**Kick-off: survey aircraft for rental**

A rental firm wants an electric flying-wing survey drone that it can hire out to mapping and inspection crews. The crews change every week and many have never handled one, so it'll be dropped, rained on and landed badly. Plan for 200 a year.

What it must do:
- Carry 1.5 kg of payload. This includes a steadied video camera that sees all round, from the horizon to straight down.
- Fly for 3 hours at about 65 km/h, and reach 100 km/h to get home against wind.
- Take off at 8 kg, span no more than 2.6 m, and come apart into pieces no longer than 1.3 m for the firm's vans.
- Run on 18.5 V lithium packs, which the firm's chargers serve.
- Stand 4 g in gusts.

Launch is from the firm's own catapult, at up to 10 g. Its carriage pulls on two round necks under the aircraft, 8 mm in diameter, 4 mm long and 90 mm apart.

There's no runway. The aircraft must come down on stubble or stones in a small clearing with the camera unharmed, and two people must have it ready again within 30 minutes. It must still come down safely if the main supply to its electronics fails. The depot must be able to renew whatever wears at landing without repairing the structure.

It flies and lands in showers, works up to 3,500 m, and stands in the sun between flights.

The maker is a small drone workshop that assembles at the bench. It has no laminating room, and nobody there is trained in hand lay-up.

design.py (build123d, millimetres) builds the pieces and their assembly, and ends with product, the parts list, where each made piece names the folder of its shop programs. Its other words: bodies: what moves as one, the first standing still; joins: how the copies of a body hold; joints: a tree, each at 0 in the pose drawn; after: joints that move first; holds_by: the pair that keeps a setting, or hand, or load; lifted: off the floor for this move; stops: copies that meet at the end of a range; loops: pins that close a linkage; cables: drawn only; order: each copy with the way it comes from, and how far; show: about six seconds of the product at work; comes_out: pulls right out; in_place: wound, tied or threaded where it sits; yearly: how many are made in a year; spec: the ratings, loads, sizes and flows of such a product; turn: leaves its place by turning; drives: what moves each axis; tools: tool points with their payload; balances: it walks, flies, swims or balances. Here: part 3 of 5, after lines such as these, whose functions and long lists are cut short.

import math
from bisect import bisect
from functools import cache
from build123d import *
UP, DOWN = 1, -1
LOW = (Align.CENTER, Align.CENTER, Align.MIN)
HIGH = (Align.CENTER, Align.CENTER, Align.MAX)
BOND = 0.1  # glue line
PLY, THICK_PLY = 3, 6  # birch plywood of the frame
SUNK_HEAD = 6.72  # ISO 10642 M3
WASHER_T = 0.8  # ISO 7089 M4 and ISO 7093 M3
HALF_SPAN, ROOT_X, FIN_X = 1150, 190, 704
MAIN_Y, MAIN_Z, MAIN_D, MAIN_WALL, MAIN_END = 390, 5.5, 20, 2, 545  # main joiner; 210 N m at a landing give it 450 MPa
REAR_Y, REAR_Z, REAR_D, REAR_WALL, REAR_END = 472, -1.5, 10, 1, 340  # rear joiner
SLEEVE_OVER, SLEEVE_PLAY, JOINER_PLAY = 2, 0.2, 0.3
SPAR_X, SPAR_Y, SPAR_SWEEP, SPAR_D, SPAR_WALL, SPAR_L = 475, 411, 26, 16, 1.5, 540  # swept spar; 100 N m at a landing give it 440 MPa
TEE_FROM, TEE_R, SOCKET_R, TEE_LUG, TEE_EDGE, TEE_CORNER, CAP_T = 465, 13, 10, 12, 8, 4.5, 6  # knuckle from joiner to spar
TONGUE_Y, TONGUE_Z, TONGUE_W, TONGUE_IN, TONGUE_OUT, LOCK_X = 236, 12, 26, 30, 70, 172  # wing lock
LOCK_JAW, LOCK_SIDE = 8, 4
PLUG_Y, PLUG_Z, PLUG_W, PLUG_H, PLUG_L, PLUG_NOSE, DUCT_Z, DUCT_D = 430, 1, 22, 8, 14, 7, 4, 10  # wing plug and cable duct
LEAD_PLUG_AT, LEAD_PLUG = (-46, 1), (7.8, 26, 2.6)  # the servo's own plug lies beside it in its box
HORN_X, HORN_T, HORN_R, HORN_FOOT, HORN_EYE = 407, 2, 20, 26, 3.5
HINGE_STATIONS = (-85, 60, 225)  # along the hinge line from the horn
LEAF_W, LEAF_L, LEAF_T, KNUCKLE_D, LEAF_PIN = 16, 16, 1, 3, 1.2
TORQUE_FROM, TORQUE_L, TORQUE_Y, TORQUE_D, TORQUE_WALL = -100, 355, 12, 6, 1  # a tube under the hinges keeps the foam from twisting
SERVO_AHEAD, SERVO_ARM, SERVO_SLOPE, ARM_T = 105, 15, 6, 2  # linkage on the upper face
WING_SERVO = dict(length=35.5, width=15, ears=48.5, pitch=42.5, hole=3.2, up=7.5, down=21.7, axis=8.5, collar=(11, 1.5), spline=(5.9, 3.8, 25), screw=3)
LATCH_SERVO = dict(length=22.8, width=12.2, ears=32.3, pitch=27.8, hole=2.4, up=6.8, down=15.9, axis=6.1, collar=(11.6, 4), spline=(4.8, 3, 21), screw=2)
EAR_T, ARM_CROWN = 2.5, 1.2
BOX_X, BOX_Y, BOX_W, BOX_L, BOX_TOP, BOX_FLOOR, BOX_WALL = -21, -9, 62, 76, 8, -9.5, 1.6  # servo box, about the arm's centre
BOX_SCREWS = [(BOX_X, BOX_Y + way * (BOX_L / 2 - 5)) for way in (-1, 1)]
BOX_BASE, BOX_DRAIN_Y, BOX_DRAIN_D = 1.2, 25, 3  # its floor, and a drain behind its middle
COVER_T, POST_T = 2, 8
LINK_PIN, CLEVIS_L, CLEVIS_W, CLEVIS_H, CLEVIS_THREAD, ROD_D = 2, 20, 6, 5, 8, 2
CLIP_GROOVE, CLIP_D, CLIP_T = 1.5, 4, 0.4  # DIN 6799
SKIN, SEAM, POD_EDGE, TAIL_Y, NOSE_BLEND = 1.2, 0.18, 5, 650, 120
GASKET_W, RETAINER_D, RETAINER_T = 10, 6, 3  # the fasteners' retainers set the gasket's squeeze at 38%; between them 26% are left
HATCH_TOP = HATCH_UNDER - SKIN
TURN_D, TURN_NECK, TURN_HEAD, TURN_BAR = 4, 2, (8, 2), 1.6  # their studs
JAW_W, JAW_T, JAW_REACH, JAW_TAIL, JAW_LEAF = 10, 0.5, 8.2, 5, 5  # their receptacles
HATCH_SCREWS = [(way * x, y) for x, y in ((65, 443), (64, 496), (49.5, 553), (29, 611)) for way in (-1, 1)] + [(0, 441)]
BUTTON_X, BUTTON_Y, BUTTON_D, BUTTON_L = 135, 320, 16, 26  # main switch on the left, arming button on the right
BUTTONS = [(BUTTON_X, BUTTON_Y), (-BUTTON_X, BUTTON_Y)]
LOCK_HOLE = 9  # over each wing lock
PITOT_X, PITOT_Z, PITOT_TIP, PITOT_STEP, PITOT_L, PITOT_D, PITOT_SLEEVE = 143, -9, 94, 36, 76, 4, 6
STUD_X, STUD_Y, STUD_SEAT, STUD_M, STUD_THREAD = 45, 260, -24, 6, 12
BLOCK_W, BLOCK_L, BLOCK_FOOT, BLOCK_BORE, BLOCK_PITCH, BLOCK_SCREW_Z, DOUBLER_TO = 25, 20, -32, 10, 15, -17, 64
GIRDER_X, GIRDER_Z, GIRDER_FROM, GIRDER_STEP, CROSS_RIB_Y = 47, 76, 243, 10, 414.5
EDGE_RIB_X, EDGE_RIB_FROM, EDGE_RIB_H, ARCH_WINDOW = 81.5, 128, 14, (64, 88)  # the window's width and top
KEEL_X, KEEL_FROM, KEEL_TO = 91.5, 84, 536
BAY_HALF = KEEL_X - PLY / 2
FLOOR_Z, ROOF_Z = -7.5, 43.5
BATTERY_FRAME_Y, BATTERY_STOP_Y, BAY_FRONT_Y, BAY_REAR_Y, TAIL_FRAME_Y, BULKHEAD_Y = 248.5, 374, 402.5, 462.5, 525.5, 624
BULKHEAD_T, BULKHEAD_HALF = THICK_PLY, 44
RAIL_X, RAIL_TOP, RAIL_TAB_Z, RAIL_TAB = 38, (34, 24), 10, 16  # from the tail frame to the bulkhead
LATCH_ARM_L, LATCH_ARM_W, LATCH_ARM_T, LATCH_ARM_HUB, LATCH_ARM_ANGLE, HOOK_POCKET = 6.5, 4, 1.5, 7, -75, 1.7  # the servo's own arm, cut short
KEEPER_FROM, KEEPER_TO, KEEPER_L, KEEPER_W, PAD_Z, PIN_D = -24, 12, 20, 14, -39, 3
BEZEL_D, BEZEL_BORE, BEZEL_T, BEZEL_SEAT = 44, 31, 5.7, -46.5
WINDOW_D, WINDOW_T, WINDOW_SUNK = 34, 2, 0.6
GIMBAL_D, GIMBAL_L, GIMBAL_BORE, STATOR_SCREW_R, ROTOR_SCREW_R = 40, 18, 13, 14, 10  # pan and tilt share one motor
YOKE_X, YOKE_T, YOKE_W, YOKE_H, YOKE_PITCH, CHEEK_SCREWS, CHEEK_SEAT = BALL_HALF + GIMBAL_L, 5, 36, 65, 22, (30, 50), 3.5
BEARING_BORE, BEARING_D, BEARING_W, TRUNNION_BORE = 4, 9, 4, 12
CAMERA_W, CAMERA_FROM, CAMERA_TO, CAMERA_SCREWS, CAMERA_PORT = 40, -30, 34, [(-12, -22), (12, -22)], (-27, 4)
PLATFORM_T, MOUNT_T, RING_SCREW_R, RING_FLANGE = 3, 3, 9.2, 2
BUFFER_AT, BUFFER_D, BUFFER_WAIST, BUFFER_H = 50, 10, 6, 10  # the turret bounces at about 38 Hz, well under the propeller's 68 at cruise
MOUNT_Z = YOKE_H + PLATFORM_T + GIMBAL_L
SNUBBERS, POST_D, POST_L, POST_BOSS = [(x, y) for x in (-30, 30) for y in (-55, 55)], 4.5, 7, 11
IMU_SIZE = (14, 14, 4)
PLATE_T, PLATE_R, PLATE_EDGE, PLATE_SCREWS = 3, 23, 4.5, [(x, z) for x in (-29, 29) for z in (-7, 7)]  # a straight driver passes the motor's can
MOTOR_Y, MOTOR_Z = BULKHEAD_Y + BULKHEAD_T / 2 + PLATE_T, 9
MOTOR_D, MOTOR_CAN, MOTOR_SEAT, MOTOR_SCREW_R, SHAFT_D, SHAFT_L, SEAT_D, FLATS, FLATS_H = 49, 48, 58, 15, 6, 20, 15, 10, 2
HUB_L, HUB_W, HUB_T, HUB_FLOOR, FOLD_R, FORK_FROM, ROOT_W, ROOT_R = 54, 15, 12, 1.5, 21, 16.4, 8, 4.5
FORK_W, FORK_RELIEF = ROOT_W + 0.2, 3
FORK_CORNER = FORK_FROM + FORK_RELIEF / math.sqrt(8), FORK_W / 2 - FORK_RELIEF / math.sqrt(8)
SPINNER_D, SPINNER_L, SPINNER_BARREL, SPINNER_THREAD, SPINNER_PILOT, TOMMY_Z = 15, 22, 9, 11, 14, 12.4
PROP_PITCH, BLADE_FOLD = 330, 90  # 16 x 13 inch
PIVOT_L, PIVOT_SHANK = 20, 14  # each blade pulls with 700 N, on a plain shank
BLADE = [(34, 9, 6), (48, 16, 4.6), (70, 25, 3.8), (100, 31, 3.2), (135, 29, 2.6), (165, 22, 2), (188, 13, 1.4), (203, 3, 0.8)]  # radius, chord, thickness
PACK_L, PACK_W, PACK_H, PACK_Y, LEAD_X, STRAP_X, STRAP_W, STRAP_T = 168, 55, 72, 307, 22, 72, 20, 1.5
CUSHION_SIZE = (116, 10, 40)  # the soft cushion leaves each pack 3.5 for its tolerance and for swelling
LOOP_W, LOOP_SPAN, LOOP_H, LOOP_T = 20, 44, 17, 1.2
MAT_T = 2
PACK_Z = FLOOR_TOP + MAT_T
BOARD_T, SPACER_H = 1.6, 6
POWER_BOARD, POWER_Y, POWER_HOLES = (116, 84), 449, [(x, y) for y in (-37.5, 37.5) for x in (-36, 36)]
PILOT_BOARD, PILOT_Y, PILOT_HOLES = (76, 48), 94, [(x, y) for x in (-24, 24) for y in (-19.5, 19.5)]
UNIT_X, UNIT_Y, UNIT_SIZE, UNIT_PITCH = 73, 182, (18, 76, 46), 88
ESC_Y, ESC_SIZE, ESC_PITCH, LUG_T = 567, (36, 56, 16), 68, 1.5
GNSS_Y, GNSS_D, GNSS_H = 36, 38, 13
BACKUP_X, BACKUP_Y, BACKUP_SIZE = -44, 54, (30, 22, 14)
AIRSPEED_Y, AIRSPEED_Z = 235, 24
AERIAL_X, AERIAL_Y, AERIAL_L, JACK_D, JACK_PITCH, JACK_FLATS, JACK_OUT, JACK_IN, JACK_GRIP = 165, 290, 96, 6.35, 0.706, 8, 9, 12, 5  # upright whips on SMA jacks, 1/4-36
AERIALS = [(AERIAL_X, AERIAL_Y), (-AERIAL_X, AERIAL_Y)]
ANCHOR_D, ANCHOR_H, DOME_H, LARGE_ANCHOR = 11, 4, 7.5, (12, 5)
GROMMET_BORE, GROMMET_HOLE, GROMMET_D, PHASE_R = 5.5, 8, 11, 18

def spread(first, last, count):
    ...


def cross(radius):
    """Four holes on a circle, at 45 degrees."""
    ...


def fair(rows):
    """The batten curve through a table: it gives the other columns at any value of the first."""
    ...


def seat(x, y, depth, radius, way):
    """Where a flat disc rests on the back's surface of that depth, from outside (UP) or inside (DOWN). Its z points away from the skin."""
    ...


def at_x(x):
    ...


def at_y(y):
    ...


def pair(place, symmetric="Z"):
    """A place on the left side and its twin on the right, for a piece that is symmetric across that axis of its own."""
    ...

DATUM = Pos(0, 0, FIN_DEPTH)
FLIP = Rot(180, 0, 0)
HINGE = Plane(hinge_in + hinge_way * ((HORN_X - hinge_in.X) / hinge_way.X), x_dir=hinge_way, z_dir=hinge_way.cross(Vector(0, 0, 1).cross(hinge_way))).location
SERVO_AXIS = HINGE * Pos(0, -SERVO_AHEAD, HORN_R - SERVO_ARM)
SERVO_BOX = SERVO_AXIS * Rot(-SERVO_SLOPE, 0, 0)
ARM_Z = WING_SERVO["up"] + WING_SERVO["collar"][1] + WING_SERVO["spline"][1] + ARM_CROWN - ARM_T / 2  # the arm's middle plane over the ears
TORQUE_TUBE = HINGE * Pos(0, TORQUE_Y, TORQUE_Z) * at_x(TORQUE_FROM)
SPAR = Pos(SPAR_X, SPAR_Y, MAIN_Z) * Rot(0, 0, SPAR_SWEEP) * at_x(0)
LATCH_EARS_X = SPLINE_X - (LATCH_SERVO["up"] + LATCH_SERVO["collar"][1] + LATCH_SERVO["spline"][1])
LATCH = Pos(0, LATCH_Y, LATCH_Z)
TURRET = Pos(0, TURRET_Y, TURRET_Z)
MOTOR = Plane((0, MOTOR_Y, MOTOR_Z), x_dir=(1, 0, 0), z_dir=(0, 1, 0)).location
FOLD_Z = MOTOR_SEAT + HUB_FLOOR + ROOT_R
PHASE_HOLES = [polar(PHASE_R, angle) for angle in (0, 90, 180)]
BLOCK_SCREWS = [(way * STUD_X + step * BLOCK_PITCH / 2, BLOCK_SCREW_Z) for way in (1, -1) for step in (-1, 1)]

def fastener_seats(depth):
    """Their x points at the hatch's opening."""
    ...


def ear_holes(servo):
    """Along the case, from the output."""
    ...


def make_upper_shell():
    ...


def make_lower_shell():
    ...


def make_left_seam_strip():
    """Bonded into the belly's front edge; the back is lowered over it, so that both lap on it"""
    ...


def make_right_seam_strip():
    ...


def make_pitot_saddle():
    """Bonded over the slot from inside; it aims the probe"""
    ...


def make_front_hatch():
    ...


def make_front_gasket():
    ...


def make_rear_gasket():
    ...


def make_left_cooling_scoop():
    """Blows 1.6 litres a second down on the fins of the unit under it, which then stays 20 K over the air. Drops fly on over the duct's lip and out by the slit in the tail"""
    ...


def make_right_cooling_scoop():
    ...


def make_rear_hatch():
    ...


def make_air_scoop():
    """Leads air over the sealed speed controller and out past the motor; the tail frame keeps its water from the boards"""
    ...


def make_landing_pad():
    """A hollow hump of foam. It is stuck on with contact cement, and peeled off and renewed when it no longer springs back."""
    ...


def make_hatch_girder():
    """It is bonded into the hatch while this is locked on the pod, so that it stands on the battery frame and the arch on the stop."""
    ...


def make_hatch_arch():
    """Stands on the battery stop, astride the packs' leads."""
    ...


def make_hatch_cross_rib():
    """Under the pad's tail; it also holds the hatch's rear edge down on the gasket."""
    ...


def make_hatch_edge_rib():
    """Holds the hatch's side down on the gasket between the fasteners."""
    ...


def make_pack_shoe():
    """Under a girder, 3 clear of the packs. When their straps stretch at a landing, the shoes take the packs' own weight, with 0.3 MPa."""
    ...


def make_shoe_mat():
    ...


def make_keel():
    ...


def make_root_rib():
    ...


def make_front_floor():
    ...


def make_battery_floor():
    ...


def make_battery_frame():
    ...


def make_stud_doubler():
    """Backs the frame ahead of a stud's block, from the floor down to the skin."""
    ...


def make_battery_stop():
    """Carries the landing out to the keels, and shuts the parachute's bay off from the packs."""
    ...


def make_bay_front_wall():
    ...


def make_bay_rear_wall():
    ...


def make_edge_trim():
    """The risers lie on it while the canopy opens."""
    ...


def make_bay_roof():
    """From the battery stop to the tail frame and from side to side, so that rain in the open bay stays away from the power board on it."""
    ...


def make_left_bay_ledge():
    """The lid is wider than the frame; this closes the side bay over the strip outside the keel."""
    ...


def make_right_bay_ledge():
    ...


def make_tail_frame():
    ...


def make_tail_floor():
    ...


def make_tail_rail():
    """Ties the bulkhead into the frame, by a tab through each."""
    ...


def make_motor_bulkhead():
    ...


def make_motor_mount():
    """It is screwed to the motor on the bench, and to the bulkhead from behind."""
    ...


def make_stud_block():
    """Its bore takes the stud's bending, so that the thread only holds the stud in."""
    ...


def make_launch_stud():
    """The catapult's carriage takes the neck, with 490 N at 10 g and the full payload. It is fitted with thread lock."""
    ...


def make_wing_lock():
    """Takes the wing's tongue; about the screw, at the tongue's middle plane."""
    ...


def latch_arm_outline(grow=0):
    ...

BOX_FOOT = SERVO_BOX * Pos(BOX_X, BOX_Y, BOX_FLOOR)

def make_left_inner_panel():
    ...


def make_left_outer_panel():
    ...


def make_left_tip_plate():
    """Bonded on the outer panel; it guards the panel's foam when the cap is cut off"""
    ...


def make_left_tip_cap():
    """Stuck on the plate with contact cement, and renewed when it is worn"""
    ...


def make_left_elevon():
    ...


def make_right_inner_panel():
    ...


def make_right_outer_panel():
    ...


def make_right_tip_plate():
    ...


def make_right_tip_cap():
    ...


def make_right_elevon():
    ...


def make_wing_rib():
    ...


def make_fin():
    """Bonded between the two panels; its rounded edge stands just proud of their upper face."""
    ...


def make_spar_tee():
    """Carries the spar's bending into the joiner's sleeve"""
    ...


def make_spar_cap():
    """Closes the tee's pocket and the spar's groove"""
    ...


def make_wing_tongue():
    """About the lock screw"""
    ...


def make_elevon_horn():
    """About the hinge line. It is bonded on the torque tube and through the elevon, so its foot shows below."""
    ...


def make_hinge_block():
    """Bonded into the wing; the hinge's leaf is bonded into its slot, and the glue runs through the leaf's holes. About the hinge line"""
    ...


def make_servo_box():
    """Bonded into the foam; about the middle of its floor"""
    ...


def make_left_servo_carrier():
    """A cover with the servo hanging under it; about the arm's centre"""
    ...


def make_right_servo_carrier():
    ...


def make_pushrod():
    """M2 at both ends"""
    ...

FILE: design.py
# ======================================================================== Propeller


def make_propeller_hub():
    """A yoke for folding blades with 8 mm roots and 3 mm pivots. Its seat on the motor lies at z = 0."""
    with BuildPart() as hub:
        with BuildSketch():
            RectangleRounded(HUB_L, HUB_W, 2)
            Circle(SHAFT_D / 2 + 0.05, mode=Mode.SUBTRACT)
        extrude(amount=HUB_T)
        with BuildSketch(Plane.XY.offset(HUB_FLOOR)):  # forks; their floors stop the open blades, and their inner walls the folded ones
            with GridLocations(2 * FORK_FROM + HUB_L, 0, 2, 1):
                Rectangle(HUB_L, FORK_W)
            with GridLocations(2 * FORK_CORNER[0], 2 * FORK_CORNER[1], 2, 2):  # the corners are relieved
                Circle(FORK_RELIEF / 2 + 0.02)
        extrude(amount=HUB_T, mode=Mode.SUBTRACT)
        Box(FLATS + 0.1, 2 * HUB_W, FLATS_H + 0.2, align=LOW, mode=Mode.SUBTRACT)  # keyed by the flats of the motor's seat
        with Locations(*[Pos(way * FOLD_R, 0, HUB_FLOOR + ROOT_R) * at_y(0) for way in (1, -1)]):
            Cylinder(1.55, 2 * HUB_W, mode=Mode.SUBTRACT)
    return hub.part


def spinner_nose():
    """Three points of the ogive, as radius and height."""
    return [(SPINNER_D / 2, SPINNER_BARREL), (6, 16), (1.5, SPINNER_L)]


def make_spinner_nut():
    """The motor turns the way that tightens it; it is fitted with thread lock."""
    with BuildPart() as spinner:
        with BuildSketch(Plane.XZ):
            with BuildLine():
                nose = ThreePointArc(*spinner_nose())
                Polyline(nose @ 1, (0, SPINNER_L), (0, 0), (SPINNER_D / 2, 0), nose @ 0)
            make_face()
        revolve(axis=Axis.Z)
        Cylinder(SHAFT_D / 2, SPINNER_THREAD, align=LOW, mode=Mode.SUBTRACT)  # M6
        Cylinder(2.5, SPINNER_PILOT, align=LOW, mode=Mode.SUBTRACT)
        with Locations(Pos(0, 0, TOMMY_Z) * at_x(0)):
            Cylinder(1.25, SPINNER_D, mode=Mode.SUBTRACT)  # for a tommy bar
    return spinner.part


# ======================================================================== Boards


def bare_board(size, holes):
    with BuildPart() as board:
        with BuildSketch():
            RectangleRounded(*size, 3)
            with Locations(*holes):
                Circle(1.6, mode=Mode.SUBTRACT)
        extrude(amount=BOARD_T)
    return board.part


def make_power_board():
    return bare_board(POWER_BOARD, POWER_HOLES)


def make_autopilot_board():
    return bare_board(PILOT_BOARD, PILOT_HOLES)


# ======================================================================== Bought units


def tube(diameter, wall, length, align=LOW):
    with BuildPart() as piece:
        Cylinder(diameter / 2, length, align=align)
        Cylinder(diameter / 2 - wall, length, align=align, mode=Mode.SUBTRACT)
    return piece.part


def sleeve(joiner, length):
    return tube(joiner + SLEEVE_OVER, (SLEEVE_OVER - SLEEVE_PLAY) / 2, length)


def make_main_joiner():
    return tube(MAIN_D, MAIN_WALL, 2 * (MAIN_END - JOINER_PLAY))


def make_rear_joiner():
    return tube(REAR_D, REAR_WALL, 2 * (REAR_END - JOINER_PLAY))


def make_main_pod_sleeve():
    return sleeve(MAIN_D, 2 * ROOT_X)


def make_rear_pod_sleeve():
    return sleeve(REAR_D, 2 * ROOT_X)


def make_main_wing_sleeve():
    return sleeve(MAIN_D, MAIN_END - ROOT_X)


def make_rear_wing_sleeve():
    return sleeve(REAR_D, REAR_END - ROOT_X)


def make_wing_spar():
    return tube(SPAR_D, SPAR_WALL, SPAR_L)


def make_elevon_torque_tube():
    return tube(TORQUE_D, TORQUE_WALL, TORQUE_L)


def servo_case(servo):
    """The ears' underside lies at z = 0 and the output on the z axis."""
    middle, (collar, collar_h) = servo["axis"] - servo["length"] / 2, servo["collar"]
    with BuildPart() as case:
        with BuildSketch(Plane.XY.offset(-servo["down"])):
            with Locations((middle, 0)):
                RectangleRounded(servo["length"], servo["width"], 1)
        extrude(amount=servo["down"] + servo["up"])
        with BuildSketch():
            with Locations((middle, 0)):
                RectangleRounded(servo["ears"], servo["width"], 1.5)
            with Locations(*[(x, 0) for x in ear_holes(servo)]):
                Circle(servo["hole"] / 2, mode=Mode.SUBTRACT)
        extrude(amount=EAR_T)
        with BuildSketch(Plane.XY.offset(servo["up"])):
            Circle(collar / 2)
            with Locations((-0.6 * collar, 0)):
                Circle(0.3 * collar)
        extrude(amount=collar_h)
        with Locations((0, 0, servo["up"] + collar_h)):
            Cylinder(servo["spline"][0] / 2 + 0.05, 4, align=HIGH, mode=Mode.SUBTRACT)
    return case.part


def servo_output(servo):
    diameter, height, teeth = servo["spline"]
    top = servo["up"] + servo["collar"][1] + height
    with BuildPart() as output:
        with Locations((0, 0, top)):
            Cylinder(diameter / 2, height + 4, align=HIGH)
            with PolarLocations(diameter / 2, teeth):
                Box(0.1 * diameter, 1.3 * diameter / teeth, height - 0.4, align=HIGH, mode=Mode.SUBTRACT)
            Cylinder(servo["screw"] / 2, 5, align=HIGH, mode=Mode.SUBTRACT)
    return output.part


def make_wing_servo_case():
    return servo_case(WING_SERVO)


def make_wing_servo_output():
    return servo_output(WING_SERVO)


def make_wing_servo_arm():
    """Its middle plane lies at z = 0 and it points along y."""
    diameter, height, _ = WING_SERVO["spline"]
    with BuildPart() as arm:
        with BuildSketch():
            Polygon((-4, 0), (4, 0), (2.5, SERVO_ARM), (-2.5, SERVO_ARM), align=None)
            with Locations((0, SERVO_ARM)):
                Circle(2.5)
                Circle(LINK_PIN / 2 + 0.025, mode=Mode.SUBTRACT)
        extrude(amount=ARM_T / 2, both=True)
        with Locations((0, 0, ARM_T / 2)):
            Cylinder(diameter / 2 + 1.5, height + ARM_CROWN - 0.5, align=HIGH)
            Cylinder(2.7, 1.5, align=LOW)  # its screw
        with Locations((0, 0, ARM_T / 2 - ARM_CROWN)):
            Cylinder(diameter / 2, height, align=HIGH, mode=Mode.SUBTRACT)
    return arm.part


def make_latch_servo_case():
    return servo_case(LATCH_SERVO)


def make_latch_servo_output():
    return servo_output(LATCH_SERVO)


def make_latch_servo_arm():
    """Its outer face lies at z = 0."""
    diameter, height, _ = LATCH_SERVO["spline"]
    with BuildPart() as arm:
        extrude(latch_arm_outline(), amount=-LATCH_ARM_T)
        Cylinder(LATCH_ARM_HUB / 2, height + ARM_CROWN - 0.5, align=HIGH)
        Cylinder(1.1, ARM_CROWN, align=HIGH, mode=Mode.SUBTRACT)
        with Locations((0, 0, -ARM_CROWN)):
            Cylinder(diameter / 2, height, align=HIGH, mode=Mode.SUBTRACT)
    return arm.part


def make_clevis():
    """About its pin, with the barrel along x."""
    with BuildPart() as clevis:
        with BuildSketch():
            Circle(CLEVIS_H / 2)
            Rectangle(CLEVIS_L - CLEVIS_THREAD, CLEVIS_H, align=(Align.MIN, Align.CENTER))
            Circle(LINK_PIN / 2, mode=Mode.SUBTRACT)
        extrude(amount=CLEVIS_W / 2, both=True)
        Box(2 * (CLEVIS_L - CLEVIS_THREAD - 2), 2 * CLEVIS_H, HORN_T + 0.2, mode=Mode.SUBTRACT)
        with Locations(at_x(CLEVIS_L)):
            Cylinder(CLEVIS_H / 2 - 0.2, CLEVIS_THREAD, align=HIGH)
            Cylinder(ROD_D / 2, CLEVIS_THREAD + 2, align=HIGH, mode=Mode.SUBTRACT)
    return clevis.part


def hinge_leaf(way):
    with BuildPart() as leaf:
        with BuildSketch():
            with Locations((0, way * LEAF_L / 2)):
                RectangleRounded(LEAF_W, LEAF_L, 1)
            with Locations((0, way * 0.65 * LEAF_L)):
                with GridLocations(LEAF_W / 2, 0, 2, 1):
                    Circle(1.5, mode=Mode.SUBTRACT)
        extrude(amount=LEAF_T / 2, both=True)
        with Locations(at_x(0)):
            Cylinder(KNUCKLE_D / 2, LEAF_W)
    return leaf.part


def make_hinge_wing_leaf():
    with BuildPart() as leaf:
        add(hinge_leaf(-1))
        Box(LEAF_W / 2 + 0.2, KNUCKLE_D + 0.6, 2 * KNUCKLE_D, mode=Mode.SUBTRACT)
        with Locations(at_x(0)):
            Cylinder(LEAF_PIN / 2, LEAF_W)
    return leaf.part


def make_hinge_elevon_leaf():
    with BuildPart() as leaf:
        add(hinge_leaf(1))
        with GridLocations(LEAF_W, 0, 2, 1):
            Box(LEAF_W / 2, KNUCKLE_D + 0.6, 2 * KNUCKLE_D, mode=Mode.SUBTRACT)
        with Locations(at_x(0)):
            Cylinder(LEAF_PIN / 2 + 0.04, LEAF_W, mode=Mode.SUBTRACT)
    return leaf.part

def make_wing_plug():
    """The joint's face lies at z = 0; two cut corners key it."""
    with BuildPart() as plug:
        Box(PLUG_W, PLUG_H, PLUG_L, align=LOW)
        with BuildSketch() as nose:
            Rectangle(PLUG_W - 3, PLUG_H - 3)
            chamfer(nose.vertices().group_by(Axis.X)[0], 1.5)
        extrude(amount=-PLUG_NOSE)
    return plug.part


def make_wing_socket():
    with BuildPart() as socket:
        Box(PLUG_W, PLUG_H, PLUG_L, align=HIGH)
        with BuildSketch() as mouth:
            Rectangle(PLUG_W - 2.4, PLUG_H - 2.4)
            chamfer(mouth.vertices().group_by(Axis.X)[0], 1.5)
        extrude(amount=-PLUG_NOSE - 0.5, mode=Mode.SUBTRACT)
    return socket.part


def make_servo_lead_plug():
    """Plug and socket, mated."""
    with BuildPart() as plug:
        Box(*LEAD_PLUG, align=LOW)
    return plug.part


MOTOR_BASE, MOTOR_STATOR = 6, 41


def make_motor_base():
    with BuildPart() as base:
        with BuildSketch():
            Circle(MOTOR_D / 2 - 2)
            with PolarLocations(MOTOR_SCREW_R + 4, 4):
                Circle(7, mode=Mode.SUBTRACT)
            with Locations(*cross(MOTOR_SCREW_R)):
                Circle(2, mode=Mode.SUBTRACT)
        extrude(amount=MOTOR_BASE)
        Cylinder(8, MOTOR_CAN - 4, align=LOW)  # bearing tube
        Cylinder(SHAFT_D / 2 + 0.04, MOTOR_CAN, align=LOW, mode=Mode.SUBTRACT)
    return base.part


def make_motor_windings():
    with BuildPart() as windings:
        with BuildSketch(Plane.XY.offset(MOTOR_BASE + 3)):
            Circle(MOTOR_STATOR / 2)
            Circle(8, mode=Mode.SUBTRACT)
            with PolarLocations(MOTOR_STATOR * 0.42, 12):
                Rectangle(MOTOR_STATOR * 0.3, 1.6, mode=Mode.SUBTRACT)
        extrude(amount=MOTOR_CAN - MOTOR_BASE - 7)
    return windings.part


def make_motor_bell():
    with BuildPart() as bell:
        with BuildSketch(Plane.XZ):
            Polygon((0, 1), (SHAFT_D / 2, 1), (SHAFT_D / 2, MOTOR_CAN - 3.9), (6, MOTOR_CAN - 3.9), (6, MOTOR_CAN), (MOTOR_STATOR / 2 + 0.3, MOTOR_CAN - 3),
                    (MOTOR_STATOR / 2 + 0.3, MOTOR_BASE + 0.5), (MOTOR_D / 2, MOTOR_BASE + 0.5), (MOTOR_D / 2, MOTOR_CAN - 1), (MOTOR_D / 2 - 2, MOTOR_CAN + 1), (SEAT_D / 2 + 2, MOTOR_CAN + 5),
                    (SEAT_D / 2, MOTOR_CAN + 7), (SEAT_D / 2, MOTOR_SEAT + FLATS_H), (SHAFT_D / 2, MOTOR_SEAT + FLATS_H), (SHAFT_D / 2, MOTOR_SEAT + SHAFT_L - 0.6),
                    (SHAFT_D / 2 - 0.6, MOTOR_SEAT + SHAFT_L), (0, MOTOR_SEAT + SHAFT_L), align=None)
        revolve(axis=Axis.Z)
        with Locations((0, 0, MOTOR_SEAT)):
            with GridLocations(FLATS + SEAT_D, 0, 2, 1):
                Box(SEAT_D, SEAT_D, FLATS_H, align=LOW, mode=Mode.SUBTRACT)
        with Locations((0, 0, MOTOR_CAN)):
            with PolarLocations(MOTOR_SCREW_R, 6):  # air windows
                Cylinder(3.5, 14, mode=Mode.SUBTRACT)
    return bell.part


def blade_section(radius, chord, thickness):
    """The leading edge points along y, and forward, toward the motor."""
    pitch = min(math.degrees(math.atan(PROP_PITCH / (2 * math.pi * radius))), radius - 10)
    points = [(chord * (math.cos(t) / 2 - 0.06), thickness * math.sin(t) * (1 + 0.3 * math.cos(t)) / 2 - 0.02 * chord * math.sin(t) ** 2) for t in spread(0, 2 * math.pi, 13)[:-1]]
    place = at_x(radius - FOLD_R) * Rot(0, 0, -pitch)
    return Wire([Edge.make_spline([(place * Pos(*p)).position for p in points], periodic=True, parameters=list(range(13)))])


def make_propeller_blade():
    """About its pivot, reaching along x."""
    shape = fair(BLADE)
    with BuildPart() as blade:
        add(Solid.make_loft([blade_section(r, *shape(r)) for r in spread(BLADE[0][0], BLADE[-1][0], 14)]))
        with BuildSketch(Plane.XZ):
            Circle(ROOT_R)
            Polygon((0, -ROOT_R), (7, -ROOT_R), (16, -2), (16, 2), (7, ROOT_R), (0, ROOT_R), align=None)
            Circle(1.53, mode=Mode.SUBTRACT)
        extrude(amount=ROOT_W / 2, both=True)
    return blade.part


GIMBAL_BASE, GIMBAL_FACE = 5, 4


def make_gimbal_stator():
    """Its mounting face lies at z = 0; the base holds the magnetic encoder."""
    with BuildPart() as stator:
        with BuildSketch():
            Circle(GIMBAL_D / 2)
            with Locations(*cross(STATOR_SCREW_R)):
                Circle(1.25, mode=Mode.SUBTRACT)
        extrude(amount=GIMBAL_BASE)
        with BuildSketch(Plane.XY.offset(GIMBAL_BASE)):
            Circle(GIMBAL_D / 2 - 2.5)
            with PolarLocations(GIMBAL_D / 2 - 4, 12):
                Rectangle(8, 1.4, mode=Mode.SUBTRACT)
        extrude(amount=GIMBAL_L - GIMBAL_BASE - GIMBAL_FACE - 0.1)
        Cylinder(GIMBAL_BORE / 2 + 1.04, GIMBAL_L, align=LOW, mode=Mode.SUBTRACT)
    return stator.part


def make_gimbal_rotor():
    under = GIMBAL_L - GIMBAL_FACE
    with BuildPart() as rotor:
        with BuildSketch(Plane.XZ):
            Polygon((GIMBAL_BORE / 2, 1), (GIMBAL_BORE / 2 + 1, 1), (GIMBAL_BORE / 2 + 1, under), (GIMBAL_D / 2 - 2.2, under), (GIMBAL_D / 2 - 2.2, GIMBAL_BASE + 0.5),
                    (GIMBAL_D / 2, GIMBAL_BASE + 0.5), (GIMBAL_D / 2, GIMBAL_L - 1), (GIMBAL_D / 2 - 1, GIMBAL_L), (GIMBAL_BORE / 2, GIMBAL_L), align=None)
        revolve(axis=Axis.Z)
        with Locations(*[(x, y, GIMBAL_L) for x, y in cross(ROTOR_SCREW_R)]):
            Cylinder(1.25, GIMBAL_FACE, align=HIGH, mode=Mode.SUBTRACT)
    return rotor.part


RING_D, RING_L, RING_HEAD = 12.4, 12, 6


def make_slip_ring_body():
    """Its flange stands on z = 0, and the capsule hangs in the motor's hollow shaft."""
    with BuildPart() as body:
        with BuildSketch():
            SlotOverall(2 * RING_SCREW_R + 6, RING_D + 2)
            with PolarLocations(RING_SCREW_R, 2):
                Circle(1.1, mode=Mode.SUBTRACT)
        extrude(amount=RING_FLANGE)
        with Locations((0, 0, RING_HEAD)):
            Cylinder(RING_D / 2, RING_L + RING_HEAD, align=HIGH)
        Cylinder(2.54, RING_L, align=HIGH, mode=Mode.SUBTRACT)
    return body.part


def make_slip_ring_rotor():
    """Its collar is bedded in the pan motor's hollow shaft with silicone, which peels."""
    with BuildPart() as rotor:
        Cylinder(2.5, RING_L + 1, align=HIGH)
        with Locations((0, 0, -RING_L - 0.5)):
            Cylinder((GIMBAL_BORE - BOND) / 2, 2, align=HIGH)
    return rotor.part


def make_camera():
    """About the ball's centre, looking down."""
    with BuildPart() as camera:
        with BuildSketch(Plane.XY.offset(CAMERA_FROM)):
            RectangleRounded(CAMERA_W, CAMERA_W, 3)
        extrude(amount=CAMERA_TO - CAMERA_FROM)
        with Locations((0, 0, CAMERA_FROM)):
            Cylinder(BEZEL_BORE / 2, 11, align=HIGH)
            with Locations((0, 0, -11)):
                Cone(BEZEL_BORE / 2 - 2, 8, 4, align=LOW, mode=Mode.SUBTRACT)
        with Locations((8, *CAMERA_PORT)):  # socket
            with Locations((0, 1.5, 0)):
                Box(12, 11, 8)
        with Locations(at_x(-CAMERA_W / 2)):
            with Locations(*CAMERA_SCREWS):
                Cylinder(1.25, 5, align=LOW, mode=Mode.SUBTRACT)
    return camera.part


def make_inertial_sensor():
    with BuildPart() as sensor:
        Box(*IMU_SIZE, align=LOW)
    return sensor.part


def make_lens_window():
    with BuildPart() as window:
        Cylinder(WINDOW_D / 2, WINDOW_T, align=LOW)
    return window.part


def make_tilt_bearing_inner_ring():
    return tube(5.6, 0.8, BEARING_W)


def make_tilt_bearing_outer_ring():
    return tube(BEARING_D, 1.65, BEARING_W)


def make_isolator_plate():
    with BuildPart() as plate:
        Cylinder(4.7, 1, align=LOW)
        Cylinder(2, 10, align=HIGH)
        chamfer(plate.faces().sort_by(Axis.Z)[0].edges(), 0.48)
    return plate.part


def make_isolator_rubber():
    with BuildPart() as rubber:
        with BuildSketch(Plane.XZ):
            with BuildLine():
                waist = ThreePointArc((BUFFER_D / 2, 1 - BUFFER_H / 2), (BUFFER_WAIST / 2, 0), (BUFFER_D / 2, BUFFER_H / 2 - 1))
                Polyline(waist @ 1, (0, BUFFER_H / 2 - 1), (0, 1 - BUFFER_H / 2), waist @ 0)
            make_face()
        revolve(axis=Axis.Z)
    return rubber.part


def make_pitot_probe():
    """From its tip along z: total pressure enters the nose, static pressure by four holes in the side."""
    with BuildPart() as probe:
        with BuildSketch(Plane.XZ):
            Polygon((0.6, 0), (1.2, 0), (PITOT_D / 2, 3), (PITOT_D / 2, PITOT_STEP), (PITOT_SLEEVE / 2, PITOT_STEP + 3), (PITOT_SLEEVE / 2, PITOT_L),
                    (1.1, PITOT_L), (1.1, PITOT_L + 6), (0.6, PITOT_L + 6), align=None)
        revolve(axis=Axis.Z)
        with Locations(Pos(0, 0, PITOT_L - 2) * Rot(35, 0, 0)):  # static tail
            Cylinder(1.1, 10, align=LOW)
        with Locations((0, 0, 12)):
            with PolarLocations(PITOT_D / 2, 4):
                Cylinder(0.3, 1.2, rotation=(0, 90, 0), mode=Mode.SUBTRACT)
    return probe.part


def make_airspeed_sensor():
    with BuildPart() as sensor:
        Box(22, 18, 9, align=LOW)
        with Locations(*[Pos(0, y, 5.5) * at_x(-11) for y in (-3, 3)]):
            Cylinder(1.1, 5, align=HIGH)
    return sensor.part


def make_battery_pack():
    with BuildPart() as pack:
        Box(PACK_L, PACK_W, PACK_H, align=LOW)
        fillet(pack.edges().filter_by(Axis.X), 4)
        with Locations((LEAD_X, 0, PACK_H)):  # the leads leave here
            Box(18, 20, 8, align=LOW)
        with BuildSketch(Plane.YZ):  # lifting loop
            with Locations((0, PACK_H)):
                Ellipse(LOOP_SPAN / 2, LOOP_H)
                Ellipse(LOOP_SPAN / 2 - LOOP_T, LOOP_H - LOOP_T, mode=Mode.SUBTRACT)
        extrude(amount=LOOP_W / 2, both=True)
    return pack.part


def make_battery_strap():
    """Round both packs, their mat and the floor under them."""
    with BuildPart() as strap:
        with BuildSketch(Plane.YZ):
            with Locations((0, (PACK_H + MAT_T - PLY) / 2)):
                RectangleRounded(2 * (PACK_W + STRAP_T), PACK_H + MAT_T + PLY + 2 * STRAP_T, STRAP_T + 0.1)
                Rectangle(2 * PACK_W, PACK_H + MAT_T + PLY, mode=Mode.SUBTRACT)
        extrude(amount=STRAP_W / 2, both=True)
    return strap.part


def make_stop_cushion():
    """At its free thickness, ahead of the face that it sticks to."""
    with BuildPart() as cushion:
        Box(*CUSHION_SIZE, align=(Align.CENTER, Align.MAX, Align.MIN))
    return cushion.part


def lugged_case(size, pitch):
    """A finned case with two screw lugs."""
    width, length, height = size
    with BuildPart() as case:
        with BuildSketch():
            SlotCenterToCenter(pitch, 9, rotation=90)
            with GridLocations(0, pitch, 1, 2):
                Circle(1.7, mode=Mode.SUBTRACT)
        extrude(amount=LUG_T)
        with BuildSketch():
            RectangleRounded(width, length, 2)
        extrude(amount=height)
        with Locations((0, length / 8, height)):
            with GridLocations(4, 0, int(width / 4) - 1, 1):
                Box(2, length / 2, 4, align=HIGH, mode=Mode.SUBTRACT)
    return case.part


def make_speed_controller():
    return lugged_case(ESC_SIZE, ESC_PITCH)


def make_command_radio():
    return lugged_case(UNIT_SIZE, UNIT_PITCH)


def make_payload_controller():
    return lugged_case(UNIT_SIZE, UNIT_PITCH)


def make_satellite_receiver():
    with BuildPart() as receiver:
        Cylinder(GNSS_D / 2, GNSS_H, align=LOW)
        fillet(receiver.edges().group_by(Axis.Z)[-1], 4)
    return receiver.part


def make_backup_battery():
    with BuildPart() as battery:
        Box(*BACKUP_SIZE, align=LOW)
        fillet(battery.edges().filter_by(Axis.X), 5)
    return battery.part


def make_aerial():
    """The jack's end lies at z = 0."""
    with BuildPart() as aerial:
        with BuildSketch(Plane.XZ):
            Polygon((0, 0), (JACK_D / 2, 0), (JACK_D / 2, -JACK_GRIP), (4.5, -JACK_GRIP), (4.5, 12), (3.5, 16), (2.5, AERIAL_L - JACK_GRIP), (0, AERIAL_L - JACK_GRIP), align=None)
        revolve(axis=Axis.Z)
        fillet(aerial.edges().group_by(Axis.Z)[-1], 2)
    return aerial.part


def make_aerial_jack():
    """Its flange bears on the skin's inside, at z = 0."""
    with BuildPart() as jack:
        with BuildSketch():
            RegularPolygon(JACK_FLATS / 2, 6, major_radius=False)
        extrude(amount=-2)
        Cylinder(JACK_D / 2, JACK_OUT, align=LOW)
        Cylinder(2, JACK_IN, align=HIGH)
    return jack.part


def make_aerial_nut():
    with BuildPart() as nut:
        with BuildSketch():
            RegularPolygon(JACK_FLATS / 2, 6, major_radius=False)
            Circle(JACK_D / 2, mode=Mode.SUBTRACT)
        extrude(amount=2)
    return nut.part


def make_hatch_stud():
    """Locked; about the pod's outside, with its head on the hatch."""
    under = -JAW_LEAF - JAW_T
    with BuildPart() as stud:
        with BuildSketch(Plane.XY.offset(under)):  # the bar, which lies across the receptacle's slot
            Circle(TURN_D / 2)
            Rectangle(TURN_NECK, TURN_D, mode=Mode.INTERSECT)
        extrude(amount=-TURN_BAR)
        with Locations((0, 0, -HATCH_TOP)):
            Cylinder(TURN_NECK / 2 - 0.05, -HATCH_TOP - under, align=HIGH)
            Cylinder(TURN_D / 2, JAW_LEAF - HATCH_TOP - 1.5, align=HIGH)
            Cylinder(TURN_HEAD[0] / 2, TURN_HEAD[1], align=LOW)
        chamfer(stud.edges().group_by(Axis.Z)[-1], 1)
        with Locations((0, 0, TURN_HEAD[1] - HATCH_TOP)):
            Box(1, TURN_HEAD[0], 1.2, align=HIGH, mode=Mode.SUBTRACT)
    return stud.part


def make_hatch_receptacle():
    """A spring clip that straddles the opening's edge, so it can't turn. Its leaf draws the stud in, and two ridges keep the bar from turning back."""
    jaw, tip = -SKIN - 0.3, JAW_TAIL - 1
    with BuildPart() as clip:
        with BuildSketch(Plane.XZ):
            Polygon((-JAW_TAIL, 0), (JAW_REACH, 0), (JAW_REACH, jaw), (-JAW_TAIL, jaw), (-JAW_TAIL, -JAW_LEAF - JAW_T), (tip, -JAW_LEAF - JAW_T), (tip, -JAW_LEAF), (JAW_T - JAW_TAIL, -JAW_LEAF),
                    (JAW_T - JAW_TAIL, jaw - JAW_T), (JAW_REACH + JAW_T, jaw - JAW_T), (JAW_REACH + JAW_T, JAW_T), (-JAW_TAIL, JAW_T), align=None)
            with Locations((0, -JAW_LEAF - JAW_T)):
                with GridLocations(TURN_NECK + JAW_T + 0.04, 0, 2, 1):
                    Rectangle(JAW_T, 0.4, align=(Align.CENTER, Align.MAX))
        extrude(amount=JAW_W / 2, both=True)
        Cylinder(TURN_D / 2 + 0.2, JAW_LEAF, mode=Mode.SUBTRACT)
        Box(TURN_D + 0.4, TURN_NECK + 0.2, 3 * JAW_LEAF, mode=Mode.SUBTRACT)
    return clip.part


def make_stud_retainer():
    return tube(RETAINER_D, (RETAINER_D - TURN_D) / 2, RETAINER_T - JAW_T)


def make_button():
    with BuildPart() as button:
        Cylinder(BUTTON_D / 2 + 1, 1.5, align=LOW)
        chamfer(button.edges().group_by(Axis.Z)[-1], 1)
        Cylinder(BUTTON_D / 2 - 2.5, 2, align=LOW)
        Cylinder(BUTTON_D / 2, 12, align=HIGH)
        Cylinder(BUTTON_D / 2 - 1.5, BUTTON_L, align=HIGH)
    return button.part


def make_button_nut():
    with BuildPart() as nut:
        with BuildSketch():
            RegularPolygon(BUTTON_D / 2 + 1.5, 6, major_radius=False)
            Circle(BUTTON_D / 2, mode=Mode.SUBTRACT)
        extrude(amount=2)
    return nut.part


def make_grommet():
    """About the middle of a 3 mm plate."""
    with BuildPart() as grommet:
        Cylinder(GROMMET_D / 2, PLY + 2.4)
        fillet(grommet.edges().filter_by(GeomType.CIRCLE), 0.8)
        Cylinder(GROMMET_D / 2, PLY, mode=Mode.SUBTRACT)
        Cylinder(GROMMET_HOLE / 2, PLY)
        Cylinder(GROMMET_BORE / 2, 2 * PLY, mode=Mode.SUBTRACT)
    return grommet.part


def make_blanking_plug():
    """Its head lies on z = 0."""
    with BuildPart() as plug:
        Cylinder(LOCK_HOLE / 2 + 2, 1.2, align=LOW)
        fillet(plug.edges().group_by(Axis.Z)[-1], 0.8)
        Cylinder(LOCK_HOLE / 2, SKIN + 0.3, align=HIGH)
        with Locations((0, 0, -SKIN - 0.3)):
            Cone(LOCK_HOLE / 2 - 0.5, LOCK_HOLE / 2 + 0.7, 1.5, align=HIGH)
    return plug.part


def anchor_nut(thread, base, height):
    with BuildPart() as nut:
        Cylinder(base / 2, 1, align=LOW)
        Cylinder(thread / 2 + 1.3, height, align=LOW)
        Cylinder(thread / 2, height, align=LOW, mode=Mode.SUBTRACT)
    return nut.part


def make_anchor_nut():
    return anchor_nut(3, ANCHOR_D, ANCHOR_H)


def make_large_anchor_nut():
    return anchor_nut(4, *LARGE_ANCHOR)


def make_domed_anchor_nut():
    """Its cap hides the screw's tip from the parachute."""
    with BuildPart() as nut:
        Cylinder(ANCHOR_D / 2, 1, align=LOW)
        Cylinder(2.8, DOME_H, align=LOW)
        fillet(nut.edges().group_by(Axis.Z)[-1], 2)
        Cylinder(1.5, DOME_H - 1, align=LOW, mode=Mode.SUBTRACT)
    return nut.part


# ======================================================================== Standard parts


def screw(thread, length, head, height, key, crown=0):
    with BuildPart() as piece:
        Cylinder(head / 2, height, align=LOW)
        chamfer(piece.edges().group_by(Axis.Z)[-1], crown or 0.08 * thread)
        Cylinder(thread / 2, length, align=HIGH)
        chamfer(piece.edges().group_by(Axis.Z)[0], 0.12 * thread)
        with BuildSketch(Plane.XY.offset(height)):
            RegularPolygon(key / 2, 6, major_radius=False)
        extrude(amount=-0.55 * height, mode=Mode.SUBTRACT)
    return piece.part


def tapping_screw(thread, length, head, height):
    with BuildPart() as piece:
        with BuildSketch(Plane.XZ):
            Polygon((0, -length), (0.1 * thread, -length), (thread / 2, 0.8 * thread - length), (thread / 2, 0), (head / 2, 0), (head / 2, 0.55 * height), (head / 3, height), (0, height), align=None)
        revolve(axis=Axis.Z)
        with Locations((0, 0, height)):
            with PolarLocations(0, 2, 0, 180):
                Box(0.55 * head, 0.5, height / 2, align=HIGH, mode=Mode.SUBTRACT)
    return piece.part


def lock_nut(thread, flats, hexagon, height):
    with BuildPart() as nut:
        with BuildSketch():
            RegularPolygon(flats / 2, 6, major_radius=False)
        extrude(amount=hexagon)
        Cylinder(0.47 * flats, height, align=LOW)
        Cylinder(thread / 2, height, align=LOW, mode=Mode.SUBTRACT)
    return nut.part


def dowel(diameter, length):
    with BuildPart() as pin:
        Cylinder(diameter / 2, length, align=LOW)
        chamfer(pin.edges().filter_by(GeomType.CIRCLE), diameter / 10)
    return pin.part


def make_cover_screw():
    return screw(3, 8, 5.7, 1.65, 2, crown=1.2)


def make_lug_screw():
    return screw(3, 10, 5.7, 1.65, 2, crown=1.2)


def make_hatch_screw():
    return screw(3, 12, 5.7, 1.65, 2, crown=1.2)


def make_snubber_screw():
    return screw(3, 12, 5.7, 1.65, 2, crown=1.2)


def make_board_screw():
    return screw(3, 16, 5.7, 1.65, 2, crown=1.2)


def make_gimbal_screw():
    return screw(2.5, 6, 4.7, 1.4, 1.5, crown=1)


def make_yoke_screw():
    return screw(2.5, 8, 4.7, 1.4, 1.5, crown=1)


def make_motor_screw():
    return screw(4, 8, 7, 4, 3)


def make_mount_screw():
    return screw(4, 16, 7, 4, 3)


def make_long_screw():
    return screw(4, 20, 7, 4, 3)


def make_blade_screw():
    return screw(3, PIVOT_L, 5.5, 3, 2.5)


def make_slip_ring_screw():
    return screw(2, 4, 3.8, 2, 1.5)


def make_hook_screw():
    return screw(2, 8, 3.8, 2, 1.5)


def make_servo_screw():
    return tapping_screw(2.9, 9.5, 5.5, 2.4)


def make_bracket_screw():
    with BuildPart() as piece:
        with BuildSketch(Plane.XZ):
            Polygon((0, -8), (1.2, -8), (1.5, -7.7), (1.5, 1.5 - SUNK_HEAD / 2), (SUNK_HEAD / 2, 0), (0, 0), align=None)
        revolve(axis=Axis.Z)
        with BuildSketch():
            RegularPolygon(1, 6, major_radius=False)
        extrude(amount=-1.2, mode=Mode.SUBTRACT)
    return piece.part


def make_small_tapping_screw():
    return tapping_screw(2.2, 9.5, 4.2, 1.8)


def make_rod_nut():
    with BuildPart() as nut:
        with BuildSketch():
            RegularPolygon(2, 6, major_radius=False)
            Circle(ROD_D / 2, mode=Mode.SUBTRACT)
        extrude(amount=1.6)
    return nut.part


def make_blade_nut():
    return lock_nut(3, 5.5, 2.4, 4)


def make_isolator_nut():
    """A serrated flange nut: it runs free until it clamps the buffer's plate, so it doesn't wind up the rubber."""
    with BuildPart() as nut:
        with BuildSketch():
            RegularPolygon(3.5, 6, major_radius=False)
        extrude(amount=4.6)
        Cylinder(5, 0.8, align=LOW)
        with Locations((0, 0, 0.8)):
            Cone(5, 3.5, 0.7, align=LOW)
        Cylinder(2, 4.6, align=LOW, mode=Mode.SUBTRACT)
    return nut.part


def make_screw_retainer():
    return tube(RETAINER_D, RETAINER_D / 2 - 1.5, RETAINER_T)


def make_snubber_post():
    return tube(POST_D, 0.65, POST_L)


def make_snubber_washer():
    return tube(9, 2.9, WASHER_T)


def make_block_washer():
    return tube(9, 2.35, WASHER_T)


def make_board_spacer():
    return tube(6, 1.4, SPACER_H)


def make_small_insert():
    return tube(4, 0.5, 5, HIGH)


def make_large_insert():
    return tube(5, 0.5, 6, HIGH)


def make_clevis_pin():
    """The underside of its head lies at z = 0."""
    with BuildPart() as pin:
        Cylinder(LINK_PIN / 2 + 0.7, 0.7, align=LOW)
        Cylinder(LINK_PIN / 2 - 0.01, CLEVIS_W + 1.4, align=HIGH)
        chamfer(pin.edges().group_by(Axis.Z)[0], 0.25)
        with BuildSketch(Plane.XY.offset(-CLEVIS_W - BOND)):
            Circle(LINK_PIN)
            Circle(CLIP_GROOVE / 2, mode=Mode.SUBTRACT)
        extrude(amount=-CLIP_T - 0.05, mode=Mode.SUBTRACT)
    return pin.part


def make_clevis_clip():
    """Its mouth opens toward -y."""
    with BuildPart() as clip:
        with BuildSketch():
            Circle(CLIP_D / 2)
            Circle(CLIP_GROOVE / 2, mode=Mode.SUBTRACT)
            Rectangle(0.85 * CLIP_GROOVE, CLIP_D, align=(Align.CENTER, Align.MAX), mode=Mode.SUBTRACT)
        extrude(amount=CLIP_T)
    return clip.part


def make_keeper_pin():
    return dowel(PIN_D, KEEPER_W)


def make_tilt_pin():
    return dowel(BEARING_BORE, BEARING_W + TRUNNION_BORE)


# ======================================================================== Assembly


def at(places, z):
    return [Pos(x, y, z) for x, y in places]


def pairs(places, symmetric="X"):
    """Left and right in turn."""
    return [twin for place in places for twin in pair(place, symmetric)]


JACKS = [seat(x, y, SKIN, JACK_FLATS / 2 + 0.6, DOWN) * FLIP for x, y in AERIALS]
SHOES = [(GIRDER_X, PACK_Y), (-GIRDER_X, PACK_Y)]
WING_PLUG = Pos(0, PLUG_Y, PLUG_Z) * at_x(ROOT_X)
WING_LOCK = Pos(LOCK_X, TONGUE_Y, TONGUE_Z)
TEE = Pos(TEE_FROM, MAIN_Y, MAIN_Z)
SERVO = SERVO_BOX * at_x(-ARM_Z)
ARM_EYE = SERVO_AXIS * at_x(0) * Pos(0, SERVO_ARM, 0)
HORN_PIN = HINGE * at_x(0) * Pos(0, HORN_R, 0)
CLEVISES = [ARM_EYE, HORN_PIN * Rot(0, 0, 180)]
HINGES = [HINGE * Pos(x, 0, 0) for x in HINGE_STATIONS]
LEAD_PLUG_FOOT = SERVO_BOX * Pos(*LEAD_PLUG_AT, BOX_FLOOR + BOX_BASE)
LATCH_EARS = LATCH * at_x(LATCH_EARS_X)
PITOT = Pos(PITOT_X, 0, PITOT_Z) * at_y(PITOT_TIP) * FLIP
MAIN_SWITCH, ARMING = (seat(x, y, 0, BUTTON_D / 2 + 1, UP) for x, y in BUTTONS)
LOCK_PLUGS = [seat(x, TONGUE_Y, 0, LOCK_HOLE / 2, UP) for x in (LOCK_X, -LOCK_X)]
AIRSPEED = Pos(0, AIRSPEED_Y, AIRSPEED_Z) * at_x(BAY_HALF) * FLIP
BLADE_PIVOTS = [MOTOR * Rot(0, 0, angle) * Pos(FOLD_R, 0, FOLD_Z) for angle in (0, 180)]
MOTOR_PLATE = at_y(MOTOR_Y - PLATE_T / 2) * Pos(0, MOTOR_Z)
HARNESS_EYES = [Pos(way * (STUD_X + BLOCK_PITCH / 2), 0, BLOCK_SCREW_Z) * at_y(STUD_Y + BLOCK_L / 2) * FLIP for way in (1, -1)]
PAN_MOTOR = TURRET * Pos(0, 0, MOUNT_Z) * FLIP
MOUNT_TOP = TURRET * Pos(0, 0, MOUNT_Z + MOUNT_T)
TILT_MOTOR = TURRET * at_x(YOKE_X) * FLIP
TILT_BEARING = TURRET * at_x(-YOKE_X) * FLIP
WEIGHT = TURRET * at_x(-YOKE_X)
LENS = TURRET * Pos(0, 0, BEZEL_SEAT) * FLIP
PACKS = [Pos(0, PACK_Y, PACK_Z) * Rot(0, 0, angle) * Pos(0, -PACK_W / 2, 0) for angle in (0, 180)]

if __name__ == "__main__":
    assembly = Compound(children=[
        # Pod
        DATUM * make_lower_shell(),  # Lower shell-1
        DATUM * make_upper_shell(),  # Upper shell-1
        DATUM * make_left_seam_strip(),  # Left seam strip-1
        DATUM * make_right_seam_strip(),  # Right seam strip-1
        DATUM * make_front_gasket(),  # Front gasket-1
        DATUM * make_rear_gasket(),  # Rear gasket-1
        DATUM * make_front_hatch(),  # Front hatch-1
        DATUM * make_landing_pad(),  # Landing pad-1
        *[DATUM * place * make_hatch_girder() for place in pair(at_x(GIRDER_X))],  # Hatch girder
        DATUM * at_y(BATTERY_STOP_Y) * make_hatch_arch(),  # Hatch arch-1
        DATUM * at_y(CROSS_RIB_Y) * make_hatch_cross_rib(),  # Hatch cross rib-1
        *[DATUM * place * make_hatch_edge_rib() for place in pair(at_x(EDGE_RIB_X))],  # Hatch edge rib
        *[DATUM * place * make_pack_shoe() for place in at(SHOES, GIRDER_Z)],  # Pack shoe
        *[DATUM * place * make_shoe_mat() for place in at(SHOES, GIRDER_Z - PLY)],  # Shoe mat
        DATUM * make_left_cooling_scoop(),  # Left cooling scoop-1
        DATUM * make_right_cooling_scoop(),  # Right cooling scoop-1
        *[DATUM * place * make_hatch_stud() for place in fastener_seats(0)],  # Hatch stud
        *[DATUM * place * make_stud_retainer() for place in fastener_seats(-JAW_T)],  # Stud retainer
        *[DATUM * place * make_hatch_receptacle() for place in fastener_seats(0)],  # Hatch receptacle
        DATUM * make_rear_hatch(),  # Rear hatch-1
        DATUM * make_air_scoop(),  # Air scoop-1
        *[DATUM * seat(x, y, HATCH_TOP, 2.85, UP) * make_hatch_screw() for x, y in HATCH_SCREWS],  # Hatch screw
        *[DATUM * seat(x, y, 0, RETAINER_D / 2, UP) * make_screw_retainer() for x, y in HATCH_SCREWS],  # Screw retainer
        *[DATUM * seat(x, y, SKIN, ANCHOR_D / 2, DOWN) * make_anchor_nut() for x, y in HATCH_SCREWS],  # Hatch nut
        DATUM * MAIN_SWITCH * make_button(),  # Main switch-1
        DATUM * ARMING * make_button(),  # Arming button-1
        *[DATUM * seat(x, y, SKIN, BUTTON_D / 2 + 3, DOWN) * make_button_nut() for x, y in BUTTONS],  # Button nut
        *[DATUM * place * make_blanking_plug() for place in LOCK_PLUGS],  # Blanking plug
        DATUM * PITOT * make_pitot_probe(),  # Pitot probe-1
        DATUM * make_pitot_saddle(),  # Pitot saddle-1
        *[DATUM * place * make_launch_stud() for place in pair(Pos(STUD_X, STUD_Y, STUD_SEAT), "X")],  # Launch stud
        # Frame
        *[DATUM * place * make_keel() for place in pair(at_x(KEEL_X))],  # Keel
        *[DATUM * place * make_root_rib() for place in pair(at_x(ROOT_X - PLY / 2))],  # Root rib
        DATUM * Pos(0, 0, FLOOR_Z) * make_front_floor(),  # Front floor-1
        DATUM * Pos(0, 0, FLOOR_Z) * make_battery_floor(),  # Battery floor-1
        DATUM * Pos(0, 0, FLOOR_Z) * make_tail_floor(),  # Tail floor-1
        DATUM * Pos(0, 0, ROOF_Z) * make_bay_roof(),  # Bay roof-1
        DATUM * at_y(BATTERY_FRAME_Y) * make_battery_frame(),  # Battery frame-1
        DATUM * at_y(BATTERY_STOP_Y) * make_battery_stop(),  # Battery stop-1
        DATUM * at_y(BAY_FRONT_Y) * make_bay_front_wall(),  # Bay front wall-1
        DATUM * at_y(BAY_REAR_Y) * make_bay_rear_wall(),  # Bay rear wall-1
        DATUM * at_y(BAY_REAR_Y) * make_edge_trim(),  # Edge trim-1
        DATUM * make_left_bay_ledge(),  # Left bay ledge-1
        DATUM * make_right_bay_ledge(),  # Right bay ledge-1
        DATUM * at_y(TAIL_FRAME_Y) * make_tail_frame(),  # Tail frame-1
        *[DATUM * place * make_tail_rail() for place in pair(at_x(RAIL_X))],  # Tail rail
        DATUM * at_y(BULKHEAD_Y) * make_motor_bulkhead(),  # Motor bulkhead-1
        DATUM * Pos(0, MAIN_Y, MAIN_Z) * at_x(-ROOT_X) * make_main_pod_sleeve(),  # Main pod sleeve-1
        DATUM * Pos(0, REAR_Y, REAR_Z) * at_x(-ROOT_X) * make_rear_pod_sleeve(),  # Rear pod sleeve-1
        DATUM * Pos(0, MAIN_Y, MAIN_Z) * at_x(JOINER_PLAY - MAIN_END) * make_main_joiner(),  # Main joiner-1
        DATUM * Pos(0, REAR_Y, REAR_Z) * at_x(JOINER_PLAY - REAR_END) * make_rear_joiner(),  # Rear joiner-1
        *[DATUM * place * make_stud_block() for place in pair(Pos(STUD_X, STUD_Y, BLOCK_FOOT), "X")],  # Stud block
        *[DATUM * place * make_stud_doubler() for place in pair(at_y(BATTERY_FRAME_Y - PLY))],  # Stud doubler

        *[DATUM * Pos(x, 0, z) * at_y(BATTERY_FRAME_Y - 1.5 * PLY) * make_block_washer() for x, z in BLOCK_SCREWS],  # Block washer
        *[DATUM * Pos(x, 0, z) * at_y(BATTERY_FRAME_Y - 1.5 * PLY - WASHER_T) * make_long_screw() for x, z in BLOCK_SCREWS],  # Block screw
        *[DATUM * place * make_wing_lock() for place in pair(WING_LOCK, "Y")],  # Wing lock
        *[DATUM * place * make_large_insert() for place in pairs([WING_LOCK * Pos(0, 0, -PLY / 2 - LOCK_JAW) * FLIP])],  # Wing lock insert
        *[DATUM * place * make_long_screw() for place in pairs([WING_LOCK * Pos(0, 0, PLY / 2 + LOCK_JAW)])],  # Wing lock screw
        *[DATUM * place * make_wing_socket() for place in pair(WING_PLUG, "Y")],  # Wing socket
        # Wings
        DATUM * make_left_inner_panel(),  # Left inner wing panel-1
        DATUM * make_right_inner_panel(),  # Right inner wing panel-1
        DATUM * make_left_outer_panel(),  # Left outer wing panel-1
        DATUM * make_right_outer_panel(),  # Right outer wing panel-1
        DATUM * make_left_tip_plate(),  # Left tip plate-1
        DATUM * make_right_tip_plate(),  # Right tip plate-1
        DATUM * make_left_tip_cap(),  # Left tip cap-1
        DATUM * make_right_tip_cap(),  # Right tip cap-1
        *[DATUM * place * make_fin() for place in pair(at_x(FIN_X))],  # Fin
        *[DATUM * place * make_wing_rib() for place in pair(at_x(ROOT_X + PLY / 2))],  # Wing rib
        *[DATUM * place * make_main_wing_sleeve() for place in pairs([Pos(0, MAIN_Y, MAIN_Z) * at_x(ROOT_X)])],  # Main wing sleeve
        *[DATUM * place * make_rear_wing_sleeve() for place in pairs([Pos(0, REAR_Y, REAR_Z) * at_x(ROOT_X)])],  # Rear wing sleeve
        *[DATUM * place * make_wing_spar() for place in pairs([SPAR])],  # Wing spar
        *[DATUM * place * make_spar_tee() for place in pair(TEE)],  # Spar tee
        *[DATUM * place * make_spar_cap() for place in pair(TEE * Pos(0, 0, TEE_R + CAP_T / 2))],  # Spar cap
        *[DATUM * place * make_wing_tongue() for place in pair(WING_LOCK, "Y")],  # Wing tongue
        *[DATUM * place * make_wing_plug() for place in pair(WING_PLUG, "Y")],  # Wing plug
        *[DATUM * place * make_servo_lead_plug() for place in pairs([LEAD_PLUG_FOOT])],  # Servo lead plug
        # Elevons
        DATUM * make_left_elevon(),  # Left elevon-1
        DATUM * make_right_elevon(),  # Right elevon-1
        *[DATUM * place * make_elevon_horn() for place in pair(HINGE * at_x(0))],  # Elevon horn
        *[DATUM * place * make_elevon_torque_tube() for place in pairs([TORQUE_TUBE])],  # Elevon torque tube
        *[DATUM * place * make_hinge_wing_leaf() for place in pairs(HINGES)],  # Hinge wing leaf
        *[DATUM * place * make_hinge_elevon_leaf() for place in pairs(HINGES)],  # Hinge elevon leaf
        *[DATUM * place * make_hinge_block() for place in pairs(HINGES)],  # Hinge block
        *[DATUM * place * make_servo_box() for place in pairs([BOX_FOOT])],  # Servo box
        *[DATUM * place * make_small_insert() for place in pairs([SERVO_BOX * spot for spot in at(BOX_SCREWS, BOX_TOP)])],  # Servo box insert
        DATUM * SERVO_BOX * make_left_servo_carrier(),  # Left servo carrier-1
        DATUM * pair(SERVO_BOX, "X")[1] * make_right_servo_carrier(),  # Right servo carrier-1
        *[DATUM * place * make_cover_screw() for place in pairs([SERVO_BOX * spot for spot in at(BOX_SCREWS, BOX_TOP + COVER_T)])],  # Carrier screw
        *[DATUM * place * make_wing_servo_case() for place in pair(SERVO, "Y")],  # Wing servo case
        *[DATUM * place * make_wing_servo_output() for place in pair(SERVO, "Y")],  # Wing servo output
        *[DATUM * place * make_wing_servo_arm() for place in pairs([SERVO_AXIS * at_x(0)])],  # Wing servo arm
        *[DATUM * place * make_servo_screw() for place in pairs([SERVO * Pos(x, 0, EAR_T) for x in ear_holes(WING_SERVO)])],  # Servo screw
        *[DATUM * place * make_pushrod() for place in pairs([HINGE * Pos(0, 0, HORN_R) * at_y(-SERVO_AHEAD / 2)])],  # Pushrod
        *[DATUM * place * make_clevis() for place in pairs(CLEVISES, "Z")],  # Clevis
        *[DATUM * place * make_rod_nut() for place in pairs([end * at_x(CLEVIS_L) for end in CLEVISES])],  # Rod nut
        *[DATUM * place * make_clevis_pin() for place in pairs([eye * Pos(0, 0, CLEVIS_W / 2) for eye in (ARM_EYE, HORN_PIN)])],  # Clevis pin
        *[DATUM * place * make_clevis_clip() for place in pairs([eye * Pos(0, 0, -CLEVIS_W / 2 - BOND - CLIP_T) for eye in (ARM_EYE, HORN_PIN)])],  # Clevis clip
        # Motor and propeller
        DATUM * MOTOR * make_motor_base(),  # Motor base-1
        DATUM * MOTOR * make_motor_windings(),  # Motor stator-1
        DATUM * MOTOR * make_motor_bell(),  # Motor rotor-1
        *[DATUM * MOTOR * place * FLIP * make_motor_screw() for place in at(cross(MOTOR_SCREW_R), -PLATE_T)],  # Motor screw, thread lock
        DATUM * MOTOR_PLATE * make_motor_mount(),  # Motor mount-1
        *[DATUM * MOTOR_PLATE * place * make_grommet() for place in at(PHASE_HOLES, 0)],  # Phase grommet
        *[DATUM * MOTOR * place * make_mount_screw() for place in at(PLATE_SCREWS, 0)],  # Mount screw
        *[DATUM * MOTOR * place * FLIP * make_large_anchor_nut() for place in at(PLATE_SCREWS, -PLATE_T - BULKHEAD_T)],  # Bulkhead nut
